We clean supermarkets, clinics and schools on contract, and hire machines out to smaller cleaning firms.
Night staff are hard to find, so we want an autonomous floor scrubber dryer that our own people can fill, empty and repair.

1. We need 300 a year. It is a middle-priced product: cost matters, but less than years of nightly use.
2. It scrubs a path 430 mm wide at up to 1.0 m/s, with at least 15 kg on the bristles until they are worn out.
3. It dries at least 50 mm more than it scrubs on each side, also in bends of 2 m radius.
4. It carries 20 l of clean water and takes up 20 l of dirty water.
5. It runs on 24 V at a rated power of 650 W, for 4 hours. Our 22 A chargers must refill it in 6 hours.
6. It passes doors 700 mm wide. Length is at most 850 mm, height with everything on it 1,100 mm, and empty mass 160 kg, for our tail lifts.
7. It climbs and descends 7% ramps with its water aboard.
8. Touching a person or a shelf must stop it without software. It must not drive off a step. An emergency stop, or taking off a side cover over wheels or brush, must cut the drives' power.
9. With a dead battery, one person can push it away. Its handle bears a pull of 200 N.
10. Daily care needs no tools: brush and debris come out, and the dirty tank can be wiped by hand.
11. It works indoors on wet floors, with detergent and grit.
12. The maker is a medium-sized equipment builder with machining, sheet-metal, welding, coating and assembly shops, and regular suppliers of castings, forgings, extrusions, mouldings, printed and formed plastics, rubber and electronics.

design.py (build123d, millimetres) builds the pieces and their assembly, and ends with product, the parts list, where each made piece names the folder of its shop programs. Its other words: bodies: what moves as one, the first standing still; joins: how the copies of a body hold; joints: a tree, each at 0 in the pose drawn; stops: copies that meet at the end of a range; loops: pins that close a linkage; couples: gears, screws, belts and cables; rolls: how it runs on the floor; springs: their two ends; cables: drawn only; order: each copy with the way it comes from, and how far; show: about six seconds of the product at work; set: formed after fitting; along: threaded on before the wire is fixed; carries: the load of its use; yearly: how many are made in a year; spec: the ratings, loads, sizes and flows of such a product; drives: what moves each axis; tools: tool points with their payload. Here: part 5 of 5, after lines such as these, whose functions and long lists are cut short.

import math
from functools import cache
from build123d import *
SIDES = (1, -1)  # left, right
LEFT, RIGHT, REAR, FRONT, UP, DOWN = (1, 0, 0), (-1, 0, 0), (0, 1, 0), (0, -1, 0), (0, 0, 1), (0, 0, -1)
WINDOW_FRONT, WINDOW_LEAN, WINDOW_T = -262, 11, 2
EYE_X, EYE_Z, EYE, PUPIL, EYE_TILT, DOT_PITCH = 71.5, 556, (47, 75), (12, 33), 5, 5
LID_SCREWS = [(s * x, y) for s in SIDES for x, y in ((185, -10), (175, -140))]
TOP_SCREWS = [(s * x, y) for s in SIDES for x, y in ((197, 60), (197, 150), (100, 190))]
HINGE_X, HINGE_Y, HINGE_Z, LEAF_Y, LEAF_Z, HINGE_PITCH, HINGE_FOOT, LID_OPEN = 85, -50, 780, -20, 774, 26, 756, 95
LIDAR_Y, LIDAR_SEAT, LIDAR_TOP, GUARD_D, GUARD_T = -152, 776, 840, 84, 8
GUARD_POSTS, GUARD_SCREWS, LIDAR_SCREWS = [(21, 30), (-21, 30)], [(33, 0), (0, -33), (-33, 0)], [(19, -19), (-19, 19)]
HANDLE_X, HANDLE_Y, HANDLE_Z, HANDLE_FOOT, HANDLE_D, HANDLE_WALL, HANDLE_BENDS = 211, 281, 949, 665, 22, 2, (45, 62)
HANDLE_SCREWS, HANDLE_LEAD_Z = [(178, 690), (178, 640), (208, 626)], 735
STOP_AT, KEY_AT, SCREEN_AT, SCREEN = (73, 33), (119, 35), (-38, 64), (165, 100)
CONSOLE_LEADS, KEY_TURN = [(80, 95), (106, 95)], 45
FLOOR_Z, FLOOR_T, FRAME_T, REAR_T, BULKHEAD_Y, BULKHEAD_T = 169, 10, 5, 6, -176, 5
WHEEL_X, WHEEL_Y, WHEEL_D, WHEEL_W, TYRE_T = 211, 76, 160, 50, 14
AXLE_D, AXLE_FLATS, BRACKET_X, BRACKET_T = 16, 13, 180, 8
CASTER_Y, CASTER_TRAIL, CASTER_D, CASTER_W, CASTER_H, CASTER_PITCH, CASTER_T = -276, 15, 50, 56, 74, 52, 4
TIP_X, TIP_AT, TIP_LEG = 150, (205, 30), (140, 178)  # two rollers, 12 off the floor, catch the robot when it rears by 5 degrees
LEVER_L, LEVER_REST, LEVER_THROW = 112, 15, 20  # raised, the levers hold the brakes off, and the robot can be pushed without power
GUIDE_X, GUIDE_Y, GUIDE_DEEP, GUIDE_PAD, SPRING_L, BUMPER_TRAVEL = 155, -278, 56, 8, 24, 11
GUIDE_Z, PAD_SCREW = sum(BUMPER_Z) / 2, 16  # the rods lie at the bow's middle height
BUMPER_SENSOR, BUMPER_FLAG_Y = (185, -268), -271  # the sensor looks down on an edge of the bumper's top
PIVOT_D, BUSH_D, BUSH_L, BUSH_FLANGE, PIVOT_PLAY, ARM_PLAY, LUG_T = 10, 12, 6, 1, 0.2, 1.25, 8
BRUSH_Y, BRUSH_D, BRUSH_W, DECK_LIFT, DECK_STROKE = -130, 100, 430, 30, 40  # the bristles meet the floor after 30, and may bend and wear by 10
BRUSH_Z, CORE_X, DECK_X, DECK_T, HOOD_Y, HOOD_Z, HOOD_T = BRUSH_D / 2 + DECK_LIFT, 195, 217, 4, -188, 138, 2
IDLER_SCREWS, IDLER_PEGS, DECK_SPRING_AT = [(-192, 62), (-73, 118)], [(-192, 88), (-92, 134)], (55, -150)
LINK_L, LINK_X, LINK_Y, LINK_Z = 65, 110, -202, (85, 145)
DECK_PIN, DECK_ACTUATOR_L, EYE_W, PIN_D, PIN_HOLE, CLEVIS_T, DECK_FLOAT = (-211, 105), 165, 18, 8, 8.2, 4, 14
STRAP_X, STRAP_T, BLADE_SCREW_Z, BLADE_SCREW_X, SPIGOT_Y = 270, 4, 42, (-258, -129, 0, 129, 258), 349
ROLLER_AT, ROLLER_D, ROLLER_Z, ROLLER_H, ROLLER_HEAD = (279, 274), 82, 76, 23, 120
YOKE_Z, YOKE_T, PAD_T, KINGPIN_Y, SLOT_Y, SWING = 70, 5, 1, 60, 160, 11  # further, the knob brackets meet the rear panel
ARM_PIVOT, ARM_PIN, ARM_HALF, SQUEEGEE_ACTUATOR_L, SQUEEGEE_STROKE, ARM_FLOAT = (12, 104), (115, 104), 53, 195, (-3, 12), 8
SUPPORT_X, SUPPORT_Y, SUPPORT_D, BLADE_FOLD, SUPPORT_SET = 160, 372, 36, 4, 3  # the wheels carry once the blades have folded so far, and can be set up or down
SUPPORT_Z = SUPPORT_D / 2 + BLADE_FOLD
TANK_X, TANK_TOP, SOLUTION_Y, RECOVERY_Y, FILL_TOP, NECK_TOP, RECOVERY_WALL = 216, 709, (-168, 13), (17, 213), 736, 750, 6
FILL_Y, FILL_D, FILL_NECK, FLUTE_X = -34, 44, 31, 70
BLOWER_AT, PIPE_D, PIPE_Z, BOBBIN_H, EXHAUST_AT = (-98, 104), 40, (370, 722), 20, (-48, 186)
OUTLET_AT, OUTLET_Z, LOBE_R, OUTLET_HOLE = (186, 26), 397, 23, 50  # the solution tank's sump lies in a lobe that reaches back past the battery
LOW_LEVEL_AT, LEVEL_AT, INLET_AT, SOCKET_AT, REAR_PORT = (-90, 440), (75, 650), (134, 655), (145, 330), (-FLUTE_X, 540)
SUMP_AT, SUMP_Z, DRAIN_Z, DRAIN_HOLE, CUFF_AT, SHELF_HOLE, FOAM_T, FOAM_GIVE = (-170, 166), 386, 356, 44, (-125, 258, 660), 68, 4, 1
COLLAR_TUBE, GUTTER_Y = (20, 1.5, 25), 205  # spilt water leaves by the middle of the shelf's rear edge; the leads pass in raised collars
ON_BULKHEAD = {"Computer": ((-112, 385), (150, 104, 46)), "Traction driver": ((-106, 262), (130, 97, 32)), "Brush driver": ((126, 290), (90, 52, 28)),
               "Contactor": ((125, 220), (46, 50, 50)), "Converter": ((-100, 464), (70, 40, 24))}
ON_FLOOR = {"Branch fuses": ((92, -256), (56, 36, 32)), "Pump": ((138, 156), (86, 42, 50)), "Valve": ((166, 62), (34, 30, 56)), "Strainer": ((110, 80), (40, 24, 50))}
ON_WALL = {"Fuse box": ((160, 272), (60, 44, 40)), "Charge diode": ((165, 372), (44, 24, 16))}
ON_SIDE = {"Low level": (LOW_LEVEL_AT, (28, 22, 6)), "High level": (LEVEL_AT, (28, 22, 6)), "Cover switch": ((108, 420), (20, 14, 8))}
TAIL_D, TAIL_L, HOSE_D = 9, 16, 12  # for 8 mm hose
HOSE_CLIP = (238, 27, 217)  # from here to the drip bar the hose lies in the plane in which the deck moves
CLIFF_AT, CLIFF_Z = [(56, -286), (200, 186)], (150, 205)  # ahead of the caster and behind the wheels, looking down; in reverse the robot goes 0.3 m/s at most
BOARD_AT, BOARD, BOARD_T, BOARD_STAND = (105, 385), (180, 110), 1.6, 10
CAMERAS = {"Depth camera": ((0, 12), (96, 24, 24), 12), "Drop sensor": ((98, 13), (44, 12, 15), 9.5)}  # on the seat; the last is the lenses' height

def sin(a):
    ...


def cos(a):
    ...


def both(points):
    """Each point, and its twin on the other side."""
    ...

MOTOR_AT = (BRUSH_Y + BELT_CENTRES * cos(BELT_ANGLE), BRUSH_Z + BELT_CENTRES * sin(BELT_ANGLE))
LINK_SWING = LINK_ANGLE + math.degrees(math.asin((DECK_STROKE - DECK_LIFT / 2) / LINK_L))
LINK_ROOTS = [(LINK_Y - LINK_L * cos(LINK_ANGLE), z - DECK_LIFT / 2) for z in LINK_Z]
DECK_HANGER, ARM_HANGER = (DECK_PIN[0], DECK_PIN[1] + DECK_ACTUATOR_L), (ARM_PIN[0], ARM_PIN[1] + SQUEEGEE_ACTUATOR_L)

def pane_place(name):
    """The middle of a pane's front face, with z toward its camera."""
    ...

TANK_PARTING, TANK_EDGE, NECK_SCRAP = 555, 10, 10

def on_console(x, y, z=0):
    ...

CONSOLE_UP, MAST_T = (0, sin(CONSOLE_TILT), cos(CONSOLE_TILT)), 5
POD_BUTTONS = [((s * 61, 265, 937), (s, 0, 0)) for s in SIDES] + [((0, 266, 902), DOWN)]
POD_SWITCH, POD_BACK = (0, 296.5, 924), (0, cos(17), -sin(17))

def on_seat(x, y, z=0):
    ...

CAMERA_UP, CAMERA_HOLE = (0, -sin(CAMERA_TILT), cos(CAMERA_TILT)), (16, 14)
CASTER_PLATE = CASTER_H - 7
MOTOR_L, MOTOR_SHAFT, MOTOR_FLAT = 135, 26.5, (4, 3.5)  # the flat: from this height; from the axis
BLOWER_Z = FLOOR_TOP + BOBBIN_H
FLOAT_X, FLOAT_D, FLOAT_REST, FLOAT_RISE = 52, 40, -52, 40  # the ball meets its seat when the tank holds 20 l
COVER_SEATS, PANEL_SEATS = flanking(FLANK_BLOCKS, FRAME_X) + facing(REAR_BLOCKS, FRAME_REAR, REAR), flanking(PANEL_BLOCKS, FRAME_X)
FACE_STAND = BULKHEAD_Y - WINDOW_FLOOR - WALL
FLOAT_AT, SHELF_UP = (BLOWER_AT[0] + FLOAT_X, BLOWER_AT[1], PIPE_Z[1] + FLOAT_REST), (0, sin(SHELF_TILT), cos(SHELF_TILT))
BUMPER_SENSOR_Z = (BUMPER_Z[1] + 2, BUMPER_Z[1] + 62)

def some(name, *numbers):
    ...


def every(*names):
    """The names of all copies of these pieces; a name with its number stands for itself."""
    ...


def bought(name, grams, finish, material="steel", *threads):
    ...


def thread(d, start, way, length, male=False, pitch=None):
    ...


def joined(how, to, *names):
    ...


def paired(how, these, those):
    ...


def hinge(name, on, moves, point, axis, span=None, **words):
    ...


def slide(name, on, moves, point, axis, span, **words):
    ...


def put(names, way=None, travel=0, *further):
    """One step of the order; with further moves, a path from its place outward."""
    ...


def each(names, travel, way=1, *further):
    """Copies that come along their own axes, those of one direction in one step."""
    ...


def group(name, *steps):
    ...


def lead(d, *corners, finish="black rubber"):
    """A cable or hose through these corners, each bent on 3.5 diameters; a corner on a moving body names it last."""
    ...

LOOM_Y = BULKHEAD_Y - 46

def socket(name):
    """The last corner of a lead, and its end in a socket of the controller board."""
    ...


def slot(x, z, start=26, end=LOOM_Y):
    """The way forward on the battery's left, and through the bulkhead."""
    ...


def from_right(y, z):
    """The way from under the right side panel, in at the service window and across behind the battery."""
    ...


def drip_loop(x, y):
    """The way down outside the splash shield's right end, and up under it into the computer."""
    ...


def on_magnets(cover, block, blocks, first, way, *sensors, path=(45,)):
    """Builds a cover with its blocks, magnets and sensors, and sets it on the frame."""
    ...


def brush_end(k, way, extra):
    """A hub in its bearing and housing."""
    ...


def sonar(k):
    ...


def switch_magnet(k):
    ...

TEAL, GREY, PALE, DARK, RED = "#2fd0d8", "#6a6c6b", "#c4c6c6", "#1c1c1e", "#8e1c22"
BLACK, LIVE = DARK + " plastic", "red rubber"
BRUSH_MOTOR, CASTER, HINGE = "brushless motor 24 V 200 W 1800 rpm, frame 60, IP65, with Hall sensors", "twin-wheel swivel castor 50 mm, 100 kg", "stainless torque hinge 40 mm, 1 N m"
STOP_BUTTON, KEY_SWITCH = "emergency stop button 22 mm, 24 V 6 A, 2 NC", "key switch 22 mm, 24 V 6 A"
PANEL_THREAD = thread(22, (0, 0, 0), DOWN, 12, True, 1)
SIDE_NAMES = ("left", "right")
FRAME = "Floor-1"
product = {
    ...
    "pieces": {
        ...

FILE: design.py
        "Traction driver": bought("dual brushless servo driver 24 V 2 x 15 A, CAN", 430, DARK + " paint", "aluminium"), "Brush driver": bought("brushless motor driver 24 V 20 A, CAN", 180, DARK + " paint", "aluminium"),
        "Contactor": bought("DC contactor 24 V 80 A", 350, BLACK, "plastic"), "Converter": bought("DC-DC converter 24 V (18 to 36) to 12 V 5 A", 110, "aluminium", "aluminium"),
        **{name: bought(kind, grams, BLACK, "aluminium", *[thread(3, (s * CAMERA_HOLE[0], CAMERA_HOLE[1] - CAMERAS[name][0][1], 0), UP, 6) for s in SIDES])
           for name, kind, grams in (("Depth camera", "depth camera 5 V 3 W, USB", 75), ("Drop sensor", "time-of-flight camera 5 V 2 W, USB", 45))},
        **{name: bought(f"hex standoff M{d} x {length}, male-female", grams, "brass", "brass", thread(d, (0, 0, 0), DOWN, 5, True), thread(d, (0, 0, length), DOWN, 8))
           for name, d, length, grams in (("Board standoff", 3, BOARD_STAND, 2), ("Face standoff", 4, FACE_STAND, 15))},
        "Sonar": bought("ultrasonic range sensor 5 V, sealed, RS-485 Modbus with its own address", 15, BLACK, "plastic"),
        "Lidar": bought("2D lidar 12 V 4 W, 270 degrees", 130, BLACK, "aluminium", *[thread(3, (x, y, 0), UP, 7) for x, y in LIDAR_SCREWS]),
        "Fixed leaf": bought(HINGE, 35, "stainless steel", "stainless steel"), "Moving leaf": bought(HINGE, 30, "stainless steel", "stainless steel"),
        **{name + " grommet": bought("cable grommet " + size, 3, "black rubber", "rubber EPDM") for name, size in (("Console", "10 x 18"), ("Handle", "4 x 8, split"), ("Floor", "20 x 24"), ("Collar", "15 x 17, long"), ("Slot", "oval 26 x 126"))},
        "Panel socket": bought("angled panel socket M16x1.5, 14 poles, IP67", 35, "chrome", "brass", thread(16, (0, 0, 0), DOWN, 16, True, 1.5)),
        "Touchscreen": bought("touchscreen 7 inch, 12 V 5 W", 380, BLACK, "glass"),
        "Stop button": bought(STOP_BUTTON, 45, BLACK, "plastic", PANEL_THREAD), "Stop cap": bought(STOP_BUTTON, 10, "#e0302a plastic", "plastic"),
        "Key switch": bought(KEY_SWITCH, 50, BLACK, "plastic", PANEL_THREAD), "Key": bought(KEY_SWITCH, 6, "chrome", "brass"),
        "Pod button": bought("push button 7 mm, 24 V", 3, BLACK, "plastic"), "Pod switch": bought("direction switch 16 mm, 24 V", 8, BLACK, "plastic")},
    "bodies": {
        "frame": [FRAME],
        **{f"{side} wheel": [f"Wheel rotor-{k}", f"Tyre-{k}"] for k, side in enumerate(SIDE_NAMES, 1)}, **{f"{side} brake lever": [f"Brake lever-{k}"] for k, side in enumerate(SIDE_NAMES, 1)},
        "float": ["Float ball-1"], "caster": ["Caster fork-1"], "caster wheels": ["Caster wheels-1"],
        "bumper": every("Bumper bow", "Bumper top", "Bumper lug", "Bumper stop", "Guide rod"),
        **{f"link {k}": [f"Link-{k}", *some("Bush", n, n + 2)] for k, n in enumerate((1, 2, 5, 6), 1)},
        "deck": every("Deck hood", "Deck cheek", "Idler cheek", "Idler plate", "Idler peg", "Deck lug", "Deck clevis", "Hood seat", "Drip bar", "Debris tray", "Tray peg", "Thumb screw", "Outer ring",
                      "Bearing housing", "Housing screw", "Brush motor", "Motor screw", "Belt", "Belt guard", "Belt guard screw", "Clevis pin-2", "Clip-2",
                      "Tray ramp", "Side skirt", "Skirt washer", "Skirt screw", "Front flap", "Flap strap", "Flap screw") + some("Pivot sleeve", 3, 4, 7, 8) + some("Pivot screw", 3, 4, 7, 8),
        "brush": every("Roller brush", "Brush hub-1", "Drive pin", "Inner ring-1", "Big pulley", "Big set screw"), "idler": every("Brush hub-2", "Inner ring-2"),
        "brush rotor": every("Brush motor shaft", "Small pulley", "Small set screw"),
        "deck actuator": ["Actuator case-1"], "deck rod": ["Actuator rod-1"], "squeegee actuator": ["Actuator case-2"], "squeegee rod": ["Actuator rod-2"],
        "arm": every("Lift arm", "Arm clevis", "Slide pad", "Clevis pin-4", "Clip-4") + some("Bush", 9, 10, 12) + some("Pivot sleeve", 11, 12) + some("Pivot bolt", 1, 2) + some("Pivot nut", 1, 2),
        "squeegee": every("Yoke", "Bush-11", "Carrier plate", "Front cheek", "Rear cheek", "Spigot", "Support lug", "Front blade", "Rear blade", "Front strap", "Rear strap", "Blade screw", "Roller axle", "Roller cap",
                          "Roller washer", "Roller bolt", "Knob post", "Knob stud", "Stud nut", "Star knob") + some("Pivot sleeve", 13, 14) + some("Pivot bolt", 3, 4) + some("Pivot nut", 3, 4),
        **{f"{side} {name.lower()}": [f"{name}-{k}"] for name in ("Guide roller", "Support wheel") for k, side in enumerate(SIDE_NAMES, 1)},
        **{f"{side} tip roller": [f"Support wheel-{k}"] for k, side in enumerate(SIDE_NAMES, 3)},
        "lid": every("Tank lid", "Hinge block", "Moving leaf", "Leaf screw")},
    "joins": [
        *joined("weld", FRAME, "Side frame", "Rear wall", "Bulkhead", "Link hanger", "Arm hanger", "Tip leg", "Shell tab", "Caster post", "Floor seat"), *joined("weld", "Caster post-1", "Caster foot"),
        *joined("weld", "Shelf-1", "Side frame", "Rear wall", "Bulkhead", "Rear clevis", "Shelf collar"), *joined("weld", "Bulkhead-1", "Side frame", "Front clevis"), *joined("weld", "Rear wall-1", "Side frame"),
        *joined("press", "Top plate-1", "Clinch nut"), *joined("weld", "Bumper top-1", "Bumper bow", "Bumper lug"), *joined("weld", "Bumper bow-1", "Bumper lug"), *paired("weld", every("Bumper stop"), every("Bumper lug")),
        *joined("weld", "Deck hood-1", "Deck cheek", "Idler cheek", "Deck lug", "Deck clevis", "Hood seat"), *joined("weld", "Drip bar-1", "Deck cheek", "Idler cheek"), *joined("weld", "Deck cheek-1", "Tray peg"),
        *joined("weld", "Idler cheek-1", "Idler peg"), *joined("press", "Brush hub-1", "Drive pin"),
        *paired("press", every("Inner ring"), every("Brush hub")), *paired("press", every("Outer ring"), every("Bearing housing")),
        *paired("press", every("Bush"), some("Link", 1, 2, 1, 2, 3, 4, 3, 4) + some("Lift arm", 1, 1) + ["Yoke-1"]), *joined("weld", "Lift arm-1", "Arm clevis"),
        *joined("weld", "Carrier plate-1", "Front cheek", "Rear cheek", "Spigot"), *joined("weld", "Rear cheek-1", "Support lug"),
        *joined("rests", "Tank pad-1", "Solution tank", "Recovery tank"), *joined("rests", "Recovery tank-1", "Debris basket"), *joined("press", "Float valve-1", "Float screen"),
        *joined("glue", "Debris tray-1", "Tray ramp"), *joined("glue", FRAME, "Actuator boot"), *joined("glue", "Splash shield-1", "Shield gasket"),
        *joined("glue", "Shelf-1", "Tank pad"), *joined("glue", "Top plate-1", "Neck seal", "Lid gasket"),
        *joined("weld", "Solution tank-1", "Outlet boss"), *joined("weld", "Recovery tank-1", "Inlet boss", "Drain boss", "Standpipe"), ["Inlet riser-1", "Inlet boss-1", "press"],
        *joined("press", "Solution tank-1", "Fill cap"), *joined("press", "Standpipe-1", "Float valve", "Pipe sleeve"), ["Pipe sleeve-1", "Blower-1", "press"], ["Drain cuff-1", "Cuff clip-1", "clamp"],
        *joined("glue", "Tank cover-1", "Tank gasket", "Cover pilot"), ["Tank gasket-1", "Recovery tank-1", "rests"],
        *[join for cover in ("Front shell-1", "Face surround-1") for join in joined("glue", cover, "Shell block", "Shell block right")],
        *joined("glue", "Window-1", "Eye lens", "Eye lens right", "Window rib", "Window rib right"),
        *paired("glue", every("Pupil"), every("Eye lens", "Eye lens right")), *joined("glue", "Camera frame-1", "Face surround", "Camera window", "Sensor window"),
        *paired("glue", every("Magnet pad"), every("Side panel", "Side panel right")),
        *paired("glue", every("Window magnet"), ["Window rib-1"] * 2 + ["Window rib right-1"] * 2), *paired("magnet", every("Window magnet"), every("Striker")),
        *paired("glue", every("Cover block", "Panel block"), ["Flank-1", "Flank right-1"] * 3 + ["Rear cover-1"] * 3 + ["Side panel-1", "Side panel right-1"] * 4),
        *paired("magnet", every("Cover magnet"), every("Side frame") * 3 + ["Rear wall-1"] * 3 + every("Side frame") * 4),
        *paired("glue", every("Bezel"), ["Front shell-1"] * 2 + ["Side panel-1", "Side panel right-1", "Rear cover-1"]), *paired("glue", every("Sonar"), every("Bezel")),
        *paired("crimp", every("Lid insert"), ["Front lid-1"] * len(LID_SCREWS) + ["Rear top-1"] * len(TOP_SCREWS)), *joined("crimp", "Front lid-1", "Small insert"),
        *joined("glue", "Tank lid-1", "Hinge block"), *joined("press", "Rear top-1", "Lid buffer"),
        *joined("weld", "Console top-1", "Console side", "Console pillar"), *joined("glue", "Console top-1", "Touchscreen"),
        *joined("press", "Console back-1", "Console grommet"), *joined("press", FRAME, "Floor grommet"), *joined("press", "Bulkhead-1", "Slot grommet"),
        *paired("press", some("Shelf collar", 1, 2), every("Collar grommet")), *joined("press", "Shelf-1", "Collar grommet"),  # grommets hold by their lips
        *joined("weld", "Handle-1", "Handle foot"), *joined("press", "Handle-1", "Handle grommet-1", "Handle grommet-2"), *joined("clamp", "Handle-1", "Pod front", "Pod rear"),
        *joined("glue", "Pod front-1", "Pod button"), *joined("glue", "Pod rear-1", "Pod switch")],
    "joints": [
        *[hinge(f"{side} wheel", "frame", f"{side} wheel", (s * WHEEL_X, WHEEL_Y, WHEEL_D / 2), LEFT) for side, s in zip(SIDE_NAMES, SIDES)],
        *[hinge(f"{side} brake lever", "frame", f"{side} brake lever", (s * (BRACKET_X + 3), WHEEL_Y, WHEEL_D / 2), LEFT, (0, LEVER_THROW), holds_by=[f"Wheel stator-{k}", f"Brake lever-{k}"])
          for k, (side, s) in enumerate(zip(SIDE_NAMES, SIDES), 1)],
        *[hinge(f"{side} tip roller", "frame", f"{side} tip roller", (s * (TIP_X + LUG_T + 4), *TIP_AT), LEFT) for side, s in zip(SIDE_NAMES, SIDES)],
        slide("float", "frame", "float", FLOAT_AT, UP, (0, FLOAT_RISE), holds_by="load"),
        hinge("caster swivel", "frame", "caster", (0, CASTER_Y, CASTER_PLATE - 7), UP), hinge("caster wheels", "caster", "caster wheels", (0, CASTER_Y - CASTER_TRAIL, CASTER_D / 2), LEFT),
        slide("bumper", "frame", "bumper", (GUIDE_X, GUIDE_Y, GUIDE_Z), REAR, (0, BUMPER_TRAVEL)),
        # The ranges of links, arm and actuator eyes follow from the two strokes, with a little to spare
        *[hinge(f"link {2 * k + n}", "frame", f"link {2 * k + n}", (s * (LINK_X + 4), *root), LEFT, (-LINK_SWING - 1, 1)) for k, root in enumerate(LINK_ROOTS) for n, s in enumerate(SIDES, 1)],
        hinge("deck pivot", "link 1", "deck", (LINK_X + 4, LINK_Y, LINK_Z[0]), LEFT, (-1, LINK_SWING + 1)),
        hinge("deck actuator", "frame", "deck actuator", (0, *DECK_HANGER), LEFT, (-1.2, 1.2)), slide("deck lift", "deck actuator", "deck rod", (0, DECK_PIN[0], DECK_PIN[1] + 60), DOWN, (0, DECK_STROKE)),
        hinge("brush", "deck", "brush", (CORE_X + 20, BRUSH_Y, BRUSH_Z), LEFT), hinge("brush rotor", "deck", "brush rotor", (DECK_X, *MOTOR_AT), LEFT),
        hinge("idler", "deck", "idler", (-CORE_X - 24, BRUSH_Y, BRUSH_Z), LEFT),  # the roller carries it round by friction
        hinge("arm", "frame", "arm", (ARM_HALF - 2, *ARM_PIVOT), LEFT, (-2, 7)), hinge("squeegee actuator", "frame", "squeegee actuator", (0, *ARM_HANGER), LEFT, (-1, 1)),
        slide("squeegee lift", "squeegee actuator", "squeegee rod", (0, ARM_PIN[0], ARM_PIN[1] + 90), UP, SQUEEGEE_STROKE),
        hinge("squeegee swing", "arm", "squeegee", (0, KINGPIN_Y, YOKE_Z + 2), UP, (-SWING, SWING)),
        *[hinge(f"{side} guide roller", "squeegee", f"{side} guide roller", (s * ROLLER_AT[0], ROLLER_AT[1], ROLLER_Z + 7), UP) for side, s in zip(SIDE_NAMES, SIDES)],
        *[hinge(f"{side} support wheel", "squeegee", f"{side} support wheel", (s * (SUPPORT_X + 8), SUPPORT_Y, SUPPORT_Z), LEFT) for side, s in zip(SIDE_NAMES, SIDES)],
        hinge("lid", "frame", "lid", (HINGE_X, HINGE_Y, HINGE_Z), LEFT, (0, LID_OPEN), holds_by=["Fixed leaf-1", "Moving leaf-1"])],
    "stops": [{"joint": "bumper", "at": 0, "between": every("Guide rod-1", "Guide pad-3")}, {"joint": "bumper", "at": BUMPER_TRAVEL, "between": ["Bumper stop-1", "Guide pad-1"]},
              *[{"joint": "squeegee swing", "at": s * SWING, "between": ["Yoke-1", "Bush-12"]} for s in SIDES], {"joint": "lid", "at": 0, "between": ["Tank lid-1", "Lid buffer-1"]},
              *[{"joint": "float", "at": z, "between": ["Float ball-1", "Float valve-1"]} for z in (0, FLOAT_RISE)]],
    "loops": [*[{"between": [f"link {k}", "deck"], "at": [s * (LINK_X + 4), LINK_Y, z], "axis": list(LEFT)} for k, s, z in ((2, -1, LINK_Z[0]), (3, 1, LINK_Z[1]), (4, -1, LINK_Z[1]))],
              # Deck and arm hang on these pins by the top of a slot. Once bristles or blades are down, the pin goes on, and they float with the floor
              {"between": ["deck rod", "deck"], "at": [0, *DECK_PIN], "axis": list(LEFT)}, {"between": ["squeegee rod", "arm"], "at": [0, *ARM_PIN], "axis": list(LEFT)}],
    "couples": [{"follows": "brush rotor", "drive": "brush", "between": ["Small pulley-1", "Big pulley-1"], "belt": "Belt-1"}],
    "springs": [*[{"copy": f"Bumper spring-{k}", "from": ["bumper", [s * GUIDE_X, GUIDE_Y - SPRING_L, GUIDE_Z]], "to": ["frame", [s * GUIDE_X, GUIDE_Y, GUIDE_Z]]} for k, s in enumerate(SIDES, 1)],
                *[{"copy": f"Deck spring-{k}", "from": ["deck", [*p, HOOD_Z]], "to": ["frame", [*p, FLOOR_Z]]} for k, p in enumerate(both([DECK_SPRING_AT]), 1)]],
    "rolls": {"along": list(FRONT), "wheels": [["left wheel", "Tyre-1"], ["right wheel", "Tyre-2"], ["caster wheels", "Caster wheels-1"]]},
    "drives": [*[{"joint": f"{side} wheel", "by": [f"Wheel stator-{k}", f"Wheel rotor-{k}"], "rated": 10, "peak": 25, "speed": 720, "brake": True} for k, side in enumerate(SIDE_NAMES, 1)],
               {"joint": "brush", "by": ["Brush motor-1", "Brush motor shaft-1"], "rated": 3.1, "peak": 6, "speed": 3600},
               *[{"joint": joint, "by": [f"Actuator case-{k}", f"Actuator rod-{k}"], "rated": 500, "peak": 750, "speed": 10, "brake": True} for k, joint in enumerate(("deck lift", "squeegee lift"), 1)]],
    "tools": [{"on": "Solution tank-1", "at": [0, sum(SOLUTION_Y) / 2, TANK_PARTING], "payload_kg": 20}],
    # Supply: the battery gives 25.6 V, 3072 Wh and up to 100 A, through the 60 A main fuse and 10 mm2 cores. Scrubbing on the level takes 560 W in the mean (blower 300, brush 140, wheels 60, the rest 60):
    # 4 h on 73% of a charge. With every load at its rating it is 41 A, and 70 A for the seconds of a start. The charger stands outside, and feeds 22 A through the diode and a 30 A fuse: the socket is dead without it.
    # 24 V power rail, behind the contactor and the branch fuses: traction driver (2 x 6 A, 15 A peak; 30 A, 4 mm2), controller board's loads (18 A; 25 A, 4 mm2), brush driver (9 A, 18 A peak; 20 A, 2.5 mm2).
    # Logic rail, 20 to 29.2 V (it stays live on charge), 5 A fuse, through the key switch: controller board, eyes, level, cliff, edge and bumper sensors, converter. 12 V, 5 A from the converter: computer, lidar, touchscreen. 5 V, 1 A on the controller board: sonars.
    # Wheel motors, their encoders, brakes and lever switches: traction driver, one hybrid cable each; it doesn't drive with a lever raised. Brush motor and Hall sensors: brush driver. Both drivers and the controller board hang on the computer's CAN bus.
    # Blower (2.5 mm2), contactor coil, and behind a 1.1 A fuse pump and valve: MOSFETs on the controller board. Actuators and their potentiometers: its two H-bridges, each behind a 3 A fuse. Sonars: its RS-485 bus. Level sensors and pod: its inputs.
    # The stop button, both cover switches and the charging socket's pilot lie in series with the contactor's coil: each cuts the power rail, and the brakes fall in.
    # Bumper, cliff and edge sensors go through a gate, without software, to the traction driver's forward and reverse enables. Cameras and lidar: the computer's USB and Ethernet.
    # But for the main cores, each lead has all its cores and a plug at each end, with a loop of slack where a cover comes off. The looms go in before the tanks and are tied to the frame; console and pod plug in from outside. Hoses have clips
    "cables": [
        lead(7, (198, -20, 335), (198, 100, 335), (170, 135, 284), (170, 177, 284), finish=LIVE), lead(7, (198, -20, 319), (198, 95, 319), (182, 135, 284), (182, 177, 284)),  # battery to fuse box
        lead(7, (170, 177, 260), (170, 120, 260), *slot(197, 236, 50, -214), (148, -214, 236), finish=LIVE),  # fuse box to contactor
        lead(7, (182, 177, 260), (182, 110, 260), *slot(197, 226, 20, -256), (160, -256, 202), (120, -256, 202)),  # minus bar to minus bar
        lead(7, (112, -226, 238), (112, -264, 238), (112, -264, 211), finish=LIVE),  # contactor to branch fuses
        lead(9, (64, -256, 198), (-60, -256, 240), (-60, -208, 240), finish=LIVE),  # branch fuses to traction driver
        lead(8, (96, -264, 211), (96, -264, 276), (96, -204, 276), finish=LIVE),  # branch fuses to brush driver
        lead(9, (78, -264, 211), (78, -264, 250), (125, LOOM_Y, 292), *socket("power"), finish=LIVE),  # branch fuses to controller board
        lead(6, (137, 193, 330), (137, 165, 330), (152, 165, 374), (152, 201, 374), finish=LIVE), lead(6, (178, 209, 360), (178, 209, 294), finish=LIVE),  # charging socket to diode, and to its fuse
        lead(6, (153, 202, 320.5), (153, 202, 294)), lead(3, (155, 193, 330), (155, 150, 330), *slot(210, 298, 100), *socket("pilot")),  # charging socket's minus and pilot
        lead(3, (102, -215, 238), (70, LOOM_Y, 270), *socket("contactor")),  # contactor's coil
        lead(5, (140, 177, 256), (140, 130, 256), *slot(197, 245, 70), *socket("logic")),  # logic fuse to controller board
        lead(5, (152, 177, 256), (152, 130, 256), *slot(209, 243, 70, -200), (199, -200, 320), (199, -200, 464), (-65, -192, 464)),  # logic fuse to converter
        lead(5, (-135, -190, 464), (-165, -190, 464), (-165, -190, 437)),  # converter to computer
        *[lead(9, (x, -208, z), (x, -243, z), *slot(208, z, 26, -243)[::-1], (s * 85, 26, z), (s * 85, 26, 125), (s * 110, WHEEL_Y, WHEEL_D / 2), (s * 163, WHEEL_Y, WHEEL_D / 2))
          for s, x, z in ((1, -110, 231), (-1, -150, 220))],  # wheel motors
        lead(8, (87, -196, 264), (85, -208, 225), (85, -208, 153), (85, -125, 150, "deck"), (45, -85, 140, "deck"), (45, *MOTOR_AT, "deck"), (DECK_X - MOTOR_L, *MOTOR_AT, "deck")),  # brush motor
        lead(5, *socket("deck lift")[::-1], (79, -214, 244), (57, -211, 244, "deck actuator")),
        lead(8, *socket("blower")[::-1], *slot(208, 254, 30)[::-1], (BLOWER_AT[0], 30, 254), (BLOWER_AT[0], 62, 254)),
        lead(5, *socket("squeegee lift")[::-1], *slot(196, 277, 115)[::-1], (57, 115, 273, "squeegee actuator")),
        lead(4, *socket("pump")[::-1], *slot(196, 263, 110)[::-1], (160, 148, 250), (160, 148, 229)),
        lead(4, *socket("valve")[::-1], *slot(203, 263, 62)[::-1], (166, 62, 263), (166, 62, 235)),
        lead(4, (-37, -215, 393), *socket("computer")),  # CAN
        lead(4, *socket("drivers")[::-1], (-22, LOOM_Y, 325), (-22, -200, 300), (-41, -200, 300)), lead(4, *socket("drivers")[::-1], (60, LOOM_Y, 305), (60, -195, 305), (81, -195, 305)),  # CAN and enables to the two drivers
        lead(4, on_seat(-48, 18, 12), on_seat(-80, 18, 12), (-80, -195, 640), (-80, -195, 560), *drip_loop(-175, -200)),  # depth camera
        lead(4, on_seat(120, 14, 8), on_seat(145, 18, 8), (145, -190, 640), (145, -190, 570), (-90, -190, 570), *drip_loop(-165, -214)),  # drop sensor
        lead(5, (0, LIDAR_Y, 784), (0, LIDAR_Y, 752), (0, -194, 745), (0, -194, 708), (-90, -194, 708), (-90, -198, 575), *drip_loop(-145, -215)),  # lidar
        lead(3, (0, -236, 580), (0, -247, 580), (0, -247, EYE_Z), (0, -205, EYE_Z), (150, -205, 550), (213, -205, 500), (213, LOOM_Y, 320), (150, LOOM_Y, 320), *socket("eyes")),
        *[lead(3, (s * 74.6, -292.5, 440), (s * 73, -270, 440), (s * 73, -255, 305), (s * 20 + 80, LOOM_Y, 305), *socket(name)) for s, name in ((1, "sonar 2"), (-1, "sonar 1"))],  # front
        lead(3, (239.5, -25, 418), (239.5, -25, 380), (210, -45, 370), *slot(210, 314, -110), (172, LOOM_Y, 314), *socket("sonar 4")),  # left
        lead(3, (-239.5, -25, 418), (-239.5, -25, 403), (-229, 56, 403), *from_right(56, 284), *slot(210, 284), *socket("sonar 5")),  # right
        lead(3, (-FLUTE_X, 220.5, 540), (-FLUTE_X, 209, 540), (-FLUTE_X, 209, 360), (-40, 170, 360), (100, 165, 350), *slot(210, 277, 90), *socket("sonar 3")),  # rear
        lead(3, (-228, -90, 429), (-229, -90, 408), (-229, 64, 408), *from_right(64, 291), *slot(196, 291), *socket("solution level")),
        lead(3, (-228, LEVEL_AT[0], 639), *from_right(72, 298), *slot(196, 298), *socket("recovery level")),
        lead(3, (229, 108, 413), (229, 108, 370), (200, 108, 370), *slot(203, 298, 60), *socket("left cover")), lead(3, (-229, 108, 413), *from_right(108, 284), *slot(196, 284), *socket("right cover")),
        *[lead(3, (s * BUMPER_SENSOR[0], BUMPER_SENSOR[1], BUMPER_SENSOR_Z[1]), (s * BUMPER_SENSOR[0], BUMPER_SENSOR[1], 240), (110, -245, 295), (100, LOOM_Y, 318), *socket(side + " bumper"))
          for s, side in zip(SIDES, SIDE_NAMES)],
        *[lead(3, (s * CLIFF_AT[0][0], CLIFF_AT[0][1], CLIFF_Z[1]), (s * CLIFF_AT[0][0], CLIFF_AT[0][1], 250), (135, LOOM_Y, 310), *socket(f"cliff {k}")) for k, s in enumerate(SIDES, 1)],
        *[lead(3, (s * 219, -263, 156), (s * 231, -252, 158), (s * 231, -245, 200), (s * 170, -245, 260), (s * 15 + 100, LOOM_Y - 4, 312), *socket(f"edge {k}")) for k, s in enumerate(SIDES, 1)],
        lead(3, (*CLIFF_AT[1], CLIFF_Z[1]), (*CLIFF_AT[1], 235), *slot(210, 270, 130), *socket("cliff 3")),
        lead(3, (-CLIFF_AT[1][0], CLIFF_AT[1][1], CLIFF_Z[1]), (-CLIFF_AT[1][0], CLIFF_AT[1][1], 235), (-195, 26, 270), *slot(203, 270), *socket("cliff 4")),
        lead(6, on_console(38, 95, 32), on_console(*CONSOLE_LEADS[0], 32), on_console(*CONSOLE_LEADS[0], -45), (FLUTE_X - 3, 275, 650), (FLUTE_X - 3, 239, 650)),  # touchscreen to its plug
        lead(4, on_console(STOP_AT[0], STOP_AT[1] + 11, 24), on_console(STOP_AT[0], 60, 24), on_console(104, 95, 24), on_console(104, 95, -45), (FLUTE_X + 3, 275, 653), (FLUTE_X + 3, 239, 653)),  # stop button, likewise
        lead(4, on_console(KEY_AT[0], KEY_AT[1] + 11, 24), on_console(108, 95, 24), on_console(108, 95, -45), (FLUTE_X + 3, 275, 647), (FLUTE_X + 3, 239, 647)),  # key switch, likewise
        lead(6, (FLUTE_X + 4, 205, 644), (FLUTE_X + 4, 205, 370), (120, 150, 345), (140, 110, 300), *slot(197, 254, 50), (150, LOOM_Y, 302), (-90, -216, 302), (-90, -216, 333)),  # touchscreen's socket to computer
        lead(4, (FLUTE_X - 1, 205, 642), (FLUTE_X - 1, 205, 360), (150, 120, 320), *slot(203, 291, 60), *socket("contactor")),  # stop button's to the coil's chain
        lead(4, (FLUTE_X - 5, 205, 644), (FLUTE_X - 5, 205, 286), (130, 205, 286)),  # key switch's to the logic fuse
        lead(4, (0, 288, 926.5), (0, HANDLE_Y, 926.5), (0, HANDLE_Y, HANDLE_Z - 7), (-12, HANDLE_Y, HANDLE_Z), (-175, HANDLE_Y, HANDLE_Z), (-HANDLE_X, HANDLE_Y, 913), (-HANDLE_X - 6.5, HANDLE_Y, 770), (-HANDLE_X - 6.5, HANDLE_Y, HANDLE_LEAD_Z),
             (-180, HANDLE_Y, HANDLE_LEAD_Z), (-150, 283, 712), (-FLUTE_X, 283, 700), (-FLUTE_X, 275, 650), (-FLUTE_X, 239, 650)),  # pod to its plug
        lead(4, (-FLUTE_X, 202, 642), (-FLUTE_X, 202, 352), (-40, 168, 364), (100, 162, 354), *slot(203, 277, 90), *socket("pod")),  # pod's socket to controller board
        *[lead(3, Vector(point) - Vector(out) * 9, Vector(point) - Vector(out) * (36 if out[0] else 18), (0, 280, 925), (0, 289, 927)) for point, out in POD_BUTTONS],
        # With the cock shut, the hose comes off the strainer; led out of the left side, it empties the tank from its sump. All solution hoses have an 8 mm bore
        lead(12, (OUTLET_AT[0], OUTLET_AT[1] + 19, OUTLET_Z - 20), (OUTLET_AT[0], 90, OUTLET_Z - 20), (110, 80, 320), (110, 80, 241), finish="clear"),  # solution tank to strainer
        lead(12, (110, 104, 209), (110, 123, 209), finish="clear"), lead(12, (166, 123, 209), (166, 89, 209), finish="clear"),  # strainer to pump, pump to valve
        # Valve to drip bar: it turns the corner at rest, and flexes only in the bow ahead of its clip, on 4.5 diameters or more over the deck's whole stroke
        lead(HOSE_D, (193, 71, HOSE_CLIP[2]), (HOSE_CLIP[0], 71, HOSE_CLIP[2]), *[(HOSE_CLIP[0], *p) for p in ((2, HOSE_CLIP[2]), (-42, 258), (-150, 150, "deck"))], finish="clear"),
        lead(38, (0, SPIGOT_Y, 105, "squeegee"), (0, SPIGOT_Y, 240, "squeegee"), (INLET_AT[0], 264, 470), (INLET_AT[0], 264, 608)),  # suction hose
        lead(38, (*EXHAUST_AT, BLOWER_Z), (*EXHAUST_AT, 150)),  # exhaust hose
        lead(24, (0, 204.2, 372), (0, 203.5, 340), (0, GUTTER_Y - 14, 250), (0, GUTTER_Y - 14, 160)),  # the shelf's drain
        # The drain hose is corrugated. Out of its clip and without its plug, it reaches a floor drain 0.5 m away
        lead(38, (SUMP_AT[0], 212, DRAIN_Z), (SUMP_AT[0], 300, DRAIN_Z), (SUMP_AT[0], 300, 220), (-60, 270, 220), (*CUFF_AT[:2], 470), (*CUFF_AT[:2], CUFF_AT[2] - 56))],
    # Each weldment is coated or passivated before anything goes on it, and leads and hoses go in with their units
    "order": [
        *put("Floor"), *put("Caster post", DOWN, 20), *put("Caster foot", DOWN, 20), *put("Link hanger, Arm hanger, Tip leg, Floor seat", DOWN, 20), *put("Shell tab", UP, 20), *put("Bulkhead", UP, 20), *put("Front clevis", FRONT, 20),
        *group("shelf", put("Shelf"), put("Rear clevis", -Vector(SHELF_UP), 20), each("Shelf collar", 20)), *put("@shelf", REAR, 20), *put("Rear wall", REAR, 20), *put("Side frame-1", LEFT, 20), *put("Side frame-2", RIGHT, 20),
        *put("Slot grommet", FRONT, 60), *each("Collar grommet", 40, -1, (0, -20, 0), (0, 0, 300)), *each("Floor grommet-1", 20, -1), *each("Floor grommet-2, Floor grommet-3", 30, -1, (0, 40, 0), (0, 250, 0)), *each("Panel socket", 30), *each("Socket nut", 20, 1, (0, 0, 90)),
        *each("Bumper sensor", 45), *each("Sensor nut", 35), *each("Cliff sensor", 60, -1), *each(some("Cliff nut", 1, 2, 3, 4, 5, 7), 35),
        *[step for k, s in ((6, 1), (8, -1)) for step in each(some("Cliff nut", k), 40, 1, (0, -40, 0), (s * 60, 0, 0))],
        *put("Actuator case-1, Actuator rod-1", DOWN, 250), *put("Actuator case-2, Actuator rod-2", DOWN, 250),
        *put("Actuator boot", DOWN, 100), *put("Clevis pin-1", LEFT, 40, (0, -80, 0)), *put("Clevis pin-3", LEFT, 40, (0, 150, 0)), *put("Clip-1, Clip-3", UP, 15),
        *group("arm", put("Lift arm"), put("Arm clevis", UP, 20), each(some("Bush", 9, 10), 12, -1), put("Slide pad", DOWN, 10),
               group("yoke", put("Yoke"), put("Bush-11", DOWN, 12)), put("@yoke", DOWN, 10), put("Bush-12", DOWN, 12), each(some("Pivot sleeve", 11, 12), 15), each(some("Pivot bolt", 1, 2), 25), each(some("Pivot nut", 1, 2), 15)),
        *put("@arm", DOWN, 100), *each("Arm sleeve", 15), *each("Arm screw", 25), *put("Clevis pin-4", LEFT, 32, (0, 0, 30), (0, 150, 0)), *put("Clip-4", UP, 15),
        *each(some("Support wheel", 3, 4), 15), *each(some("Pivot sleeve", 9, 10), 20), *each(some("Pivot screw", 9, 10), 25),
        *group("deck", put("Deck hood"), put("Deck lug, Deck clevis", FRONT, 60), put("Hood seat", UP, 15), put("Deck cheek", LEFT, 20), put("Idler cheek", RIGHT, 20), each("Tray peg, Idler peg", 15), put("Drip bar", LEFT, 470),
               brush_end(1, LEFT, put("Drive pin", REAR, 35)), put("@brush end 1", LEFT, 70), each(some("Housing screw", 1, 2, 3), 15),
               group("brush motor", put("Brush motor, Brush motor shaft"), put("Small pulley", LEFT, 25), put("Small set screw", REAR, 12)),
               put("@brush motor", RIGHT, 30, (0, 0, 80)), put("Motor screw", LEFT, 20), put("Big pulley", LEFT, 25),
               put("Big set screw", REAR, 25), put("Belt", LEFT, 20), put("Belt guard", LEFT, 30), put("Belt guard screw", LEFT, 35), put("Deck spring", UP, 15),
               put("Side skirt-1", LEFT, 35), each(some("Skirt washer", 1, 2), 10), each(some("Skirt screw", 1, 2), 12), put("Front flap", FRONT, 15), put("Flap strap", FRONT, 15), each("Flap screw", 12)),
        *put("@deck", DOWN, 140), *put("Clevis pin-2", LEFT, 40, (0, 0, -80)), *put("Clip-2", UP, 15),
        *[step for k, n in enumerate((1, 2, 5, 6), 1) for step in group(f"link {k}", put([f"Link-{k}"]), each(some("Bush", n, n + 2), 12, -1)) + put(f"@link {k}", (SIDES[1 - k % 2], 0, 0), 15, (0, -120, 0))],
        *each(some("Pivot sleeve", *range(1, 9)), 15), *each(some("Pivot screw", *range(1, 9)), 20),
        *[step for k, s in enumerate(SIDES, 1) for step in group(f"drive {k}", put([f"Wheel bracket-{k}"]), put([f"Wheel stator-{k}", f"Wheel rotor-{k}", f"Tyre-{k}", f"Brake lever-{k}"], (s, 0, 0), 25), each(some("Axle nut", k), 15))
          + put(f"@drive {k}", (s, 0, 0), 140)], *each("Bracket screw", 20),

        *put("Caster plate, Caster fork, Caster wheels", DOWN, 20), *each("Caster bolt-1, Caster bolt-2", 13, 1, (60, 0, 0)), *each("Caster bolt-3, Caster bolt-4", 13, 1, (-60, 0, 0)),
        *put("Roller brush", RIGHT, 450), *brush_end(2, RIGHT, put("Idler plate", RIGHT, 45)), *put("@brush end 2", RIGHT, 50), *each(some("Housing screw", 4, 5, 6), 15),
        *put("Side skirt-2", RIGHT, 15), *each(some("Skirt washer", 3, 4), 10), *each(some("Skirt screw", 3, 4), 12),
        *group("tray", put("Debris tray"), put("Tray ramp", UP, 50)), *put("@tray", RIGHT, 450), *put("Thumb screw", RIGHT, 15), *each(", ".join(ON_SIDE), 15), *put("Hose clip", LEFT, 15), *each("Side unit screw", 15),
        *each("Bobbin", 30, 1, (0, 250, 0)), *put("Blower", UP, 1, (0, 250, 0)), *each("Blower bolt-1", 20, 1, (0, -30, 0), (280, 0, 0)), *each("Blower bolt-2", 20, 1, (0, 200, 0)), *each("Blower bolt-3", 20, 1, (-200, 0, 0)),
        *put("Pipe sleeve", UP, 70), *put(", ".join(ON_FLOOR), UP, 40, (250, 0, 0)), *each("Floor unit screw", 100, 1, (250, 0, 0)), *each(", ".join(ON_WALL), 45, 1, (250, 0, 0)), *each("Wall unit screw", 50, 1, (250, 0, 0)),
        *put("Charging socket", REAR, 40), *each("Socket screw", 12), *put("Battery", UP, 1, (-450, 0, 0)), *each("Battery bolt-1, Battery bolt-2", 15, 1, (80, 0, 0)), *each("Battery bolt-3, Battery bolt-4", 15, 1, (-80, 0, 0)),
        *put(", ".join(ON_BULKHEAD), FRONT, 10, (0, 0, 45), (0, -150, 0)), *each("Bulkhead unit screw", 60), *each("Board standoff, Face standoff", 10), *put("Controller board", FRONT, 60), *each("Board screw", 10),
        *group("cameras", put("Camera bracket"), put(", ".join(CAMERAS), CAMERA_UP, 20), each("Camera screw", 10)), *put("@cameras", FRONT, 60), *put("Shield gasket", FRONT, 70), *put("Splash shield", FRONT, 70), *each("Shield screw", 10),
        *group("recovery tank", put("Recovery tank"), put("Inlet boss", REAR, 45), put("Drain boss", DOWN, 20), put("Inlet riser", FRONT, 20, (0, 0, 120)), put("Standpipe", DOWN, 360),
               group("float", put("Float valve, Float ball"), put("Float screen", DOWN, 80)), put("@float", UP, 115), put("Debris basket", UP, 90)),
        *put("Tank pad", UP, 330), *put("@recovery tank", UP, 370), *group("solution tank", put("Solution tank"), put("Outlet boss", DOWN, 20)), *put("@solution tank", UP, 320),
        *put("Stop cock", DOWN, 25, (0, 60, 0), (80, 0, 0)), *put("Inlet elbow", REAR, 30), *put("Drain elbow", DOWN, 20, (0, 100, 0)), *put("Cuff clip", REAR, 20), *each("Cuff screw", 70), *put("Drain cuff", UP, 80),
        *put("Rear panel", REAR, 45), *each("Rear panel washer", 5), *each("Rear panel screw", 12),
        *group("bumper", put("Bumper top"), put("Bumper lug", DOWN, 20), put("Bumper bow", FRONT, 20), put("Bumper stop", REAR, 20), put("Bumper spring", REAR, 45),
               *[group(f"guide {k}", put([f"Bumper guide-{k}"]), each(some("Guide pad", k, k + 2), 10), each(some("Pad screw", 2 * k - 1, 2 * k, 2 * k + 3, 2 * k + 4), 20)) + put(f"@guide {k}", REAR, 40) for k in (1, 2)],
               put("Guide rod", REAR, 100)),
        *[step for k in (1, 2) for step in group(f"edge {k}", put([f"Edge bracket-{k}"]), each([f"Edge sensor-{k}"], 15, -1), each(some("Edge sensor screw", 2 * k - 1, 2 * k), 10)) + put(f"@edge {k}", DOWN, 40)],
        *each("Edge bracket screw", 15),
        *put("@bumper", FRONT, 160), *each("Guide screw", 85, 1, (0, -120, 0)),
        *group("lid", put("Tank lid"), put("Hinge block", DOWN, 30), *[put([f"Fixed leaf-{k}", f"Moving leaf-{k}"], DOWN, 30) for k in (1, 2)], each("Leaf screw", 30)),
        *group("lidar", put("Guard base"), put("Lidar, Guard post", UP, 20), each("Lidar screw, Post screw-1, Post screw-2", 20)),
        *group("rear top", put("Rear top"), each(some("Lid insert", *range(5, 11)), 12), put("Lid buffer", UP, 10)),
        *group("top", put("Front lid"), each(some("Lid insert", 1, 2, 3, 4) + every("Small insert"), 12), put("@lidar", UP, 30), each("Guard screw", 60), put("Guard cap", UP, 20), each("Post screw-3, Post screw-4", 20),
               put("@lid", UP, 60), each("Hinge screw", 15), put("@rear top", DOWN, 50), group("top plate", put("Top plate"), each("Clinch nut", 10), put("Neck seal", DOWN, 20), put("Lid gasket", UP, 10)), put("@top plate", DOWN, 30), each("Lid screw", 20)),
        *group("tank cover", put("Tank cover"), put("Cover pilot, Tank gasket", DOWN, 15)), *put("@tank cover", UP, 20), *put("Fill cap", UP, 20), *put("@top", UP, 70), *each("Front plate screw, Rear plate screw", 15),
        *group("front", put("Face surround"), group("brow", put("Camera frame"), put("Camera window, Sensor window", Plane(pane_place("Depth camera")).z_dir, 15)), put("@brow", REAR, 30),
               put("Shell block", LEFT, 20), put("Shell block right", RIGHT, 20), put("Front shell", FRONT, 200), sonar(1), sonar(2)),
        *put("@front", FRONT, 220), *each("Dock screw", 35), *put("Eye board", FRONT, 80), *each("Striker", 80), *each("Face screw", 80),
        *group("window", put("Window"), put("Eye lens, Eye lens right", (0, cos(WINDOW_LEAN), -sin(WINDOW_LEAN)), 20), each("Pupil", 10, -1), put("Window rib, Window rib right", REAR, 20), put("Window magnet", REAR, 10)), *put("@window", FRONT, 80),
        *group("console", put("Console mast"), put("Console plate", CONSOLE_UP, 20), group("console back", put("Console back"), each("Console grommet", 10, -1)), put("@console back", CONSOLE_UP, 20), each("Console screw", 12),
               group("console top", put("Console top"), put("Console pillar", -Vector(CONSOLE_UP), 55), put("Console side-1", LEFT, 40), put("Console side-2", RIGHT, 40), put("Touchscreen", CONSOLE_UP, 35),
                     put("Stop button, Stop cap", CONSOLE_UP, 45), put("Key switch, Key", CONSOLE_UP, 45), each("Switch nut", 55)), put("@console top", CONSOLE_UP, 60), each("Pillar screw", 12)),
        *put("@console", REAR, 150), *each("Mast screw", 15),
        *group("handle", put("Handle"), put("Handle foot", FRONT, 10), put("Handle grommet-2", DOWN, 15), put("Pod front", FRONT, 30), put("Pod rear", REAR, 30), each("Pod screw", 30), each("Pod button", 15), put("Pod switch", POD_BACK, 15), put("Handle grommet-1", LEFT, 15)),
        *put("@handle", REAR, 150), *each("Handle screw", 15),
        *group("bar", put("Carrier plate"), put("Front cheek, Rear cheek", DOWN, 20), put("Spigot", UP, 10), put("Support lug", REAR, 20), put("Front blade, Rear blade", DOWN, 65), put("Front strap, Rear strap", DOWN, 60),
               each("Blade screw", 15), each("Support wheel-1, Support wheel-2", 15), each("Pivot sleeve-13, Pivot sleeve-14", 20), each("Pivot bolt-3, Pivot bolt-4", 25), each("Pivot nut-3, Pivot nut-4", 15), each("Roller axle", 10), each("Guide roller", 20), each("Roller cap", 15),
               each("Roller washer", 5), each("Roller bolt", 65), each("Knob stud", 10), each("Knob post", 85), each("Stud nut-1, Stud nut-2", 50), each("Stud nut-3, Stud nut-4", 35)),
        *put("@bar", REAR, 100), *each("Star knob", 25),
        *on_magnets("Side panel", "Panel block", (1, 3, 5, 7), len(COVER_SEATS), LEFT, sonar(3), switch_magnet(1)), *on_magnets("Side panel right", "Panel block", (2, 4, 6, 8), len(COVER_SEATS), RIGHT, sonar(4), switch_magnet(2)),
        *on_magnets("Flank", "Cover block", (1, 3, 5), 0, LEFT), *on_magnets("Flank right", "Cover block", (2, 4, 6), 0, RIGHT), *on_magnets("Rear cover", "Cover block", (7, 8, 9), 0, REAR, sonar(5), path=(5, (0, 0, -10), (0, 60, 0)))],
    "show": [{"move": {"lid": LID_OPEN}, "seconds": 0.8}, {"move": {"lid": 0}, "seconds": 0.8}, {"move": {"squeegee lift": SQUEEGEE_STROKE[1], "roll": -150}, "seconds": 1},
             {"move": {"squeegee lift": 0, "deck lift": DECK_LIFT, "brush": 360}, "seconds": 1}, {"move": {"roll": 250, "brush": 1440, "squeegee swing": 8}, "seconds": 1.3, "steady": True},
             {"move": {"roll": 600, "brush": 2520, "squeegee swing": 0}, "seconds": 1.3, "steady": True}],
    "carries": [{"on": ["Shelf-1"], "newtons": 400}],
    "spec": {"grams": 150000, "size": [730, 640, None], "volts": 24, "watts": 650, "run_hours": 4,
             "loads": [{"on": "Handle-1", "newtons": 200, "way": list(FRONT), "at": [100, HANDLE_Y, HANDLE_Z]}],
             "flows": [{"of": "air", "in": [INLET_AT[0], 262, INLET_AT[1] - 45], "out": [*EXHAUST_AT, BLOWER_Z + 5], "open": {"float": 0}, "shut": {"float": FLOAT_RISE}, "bore": 20}]}}
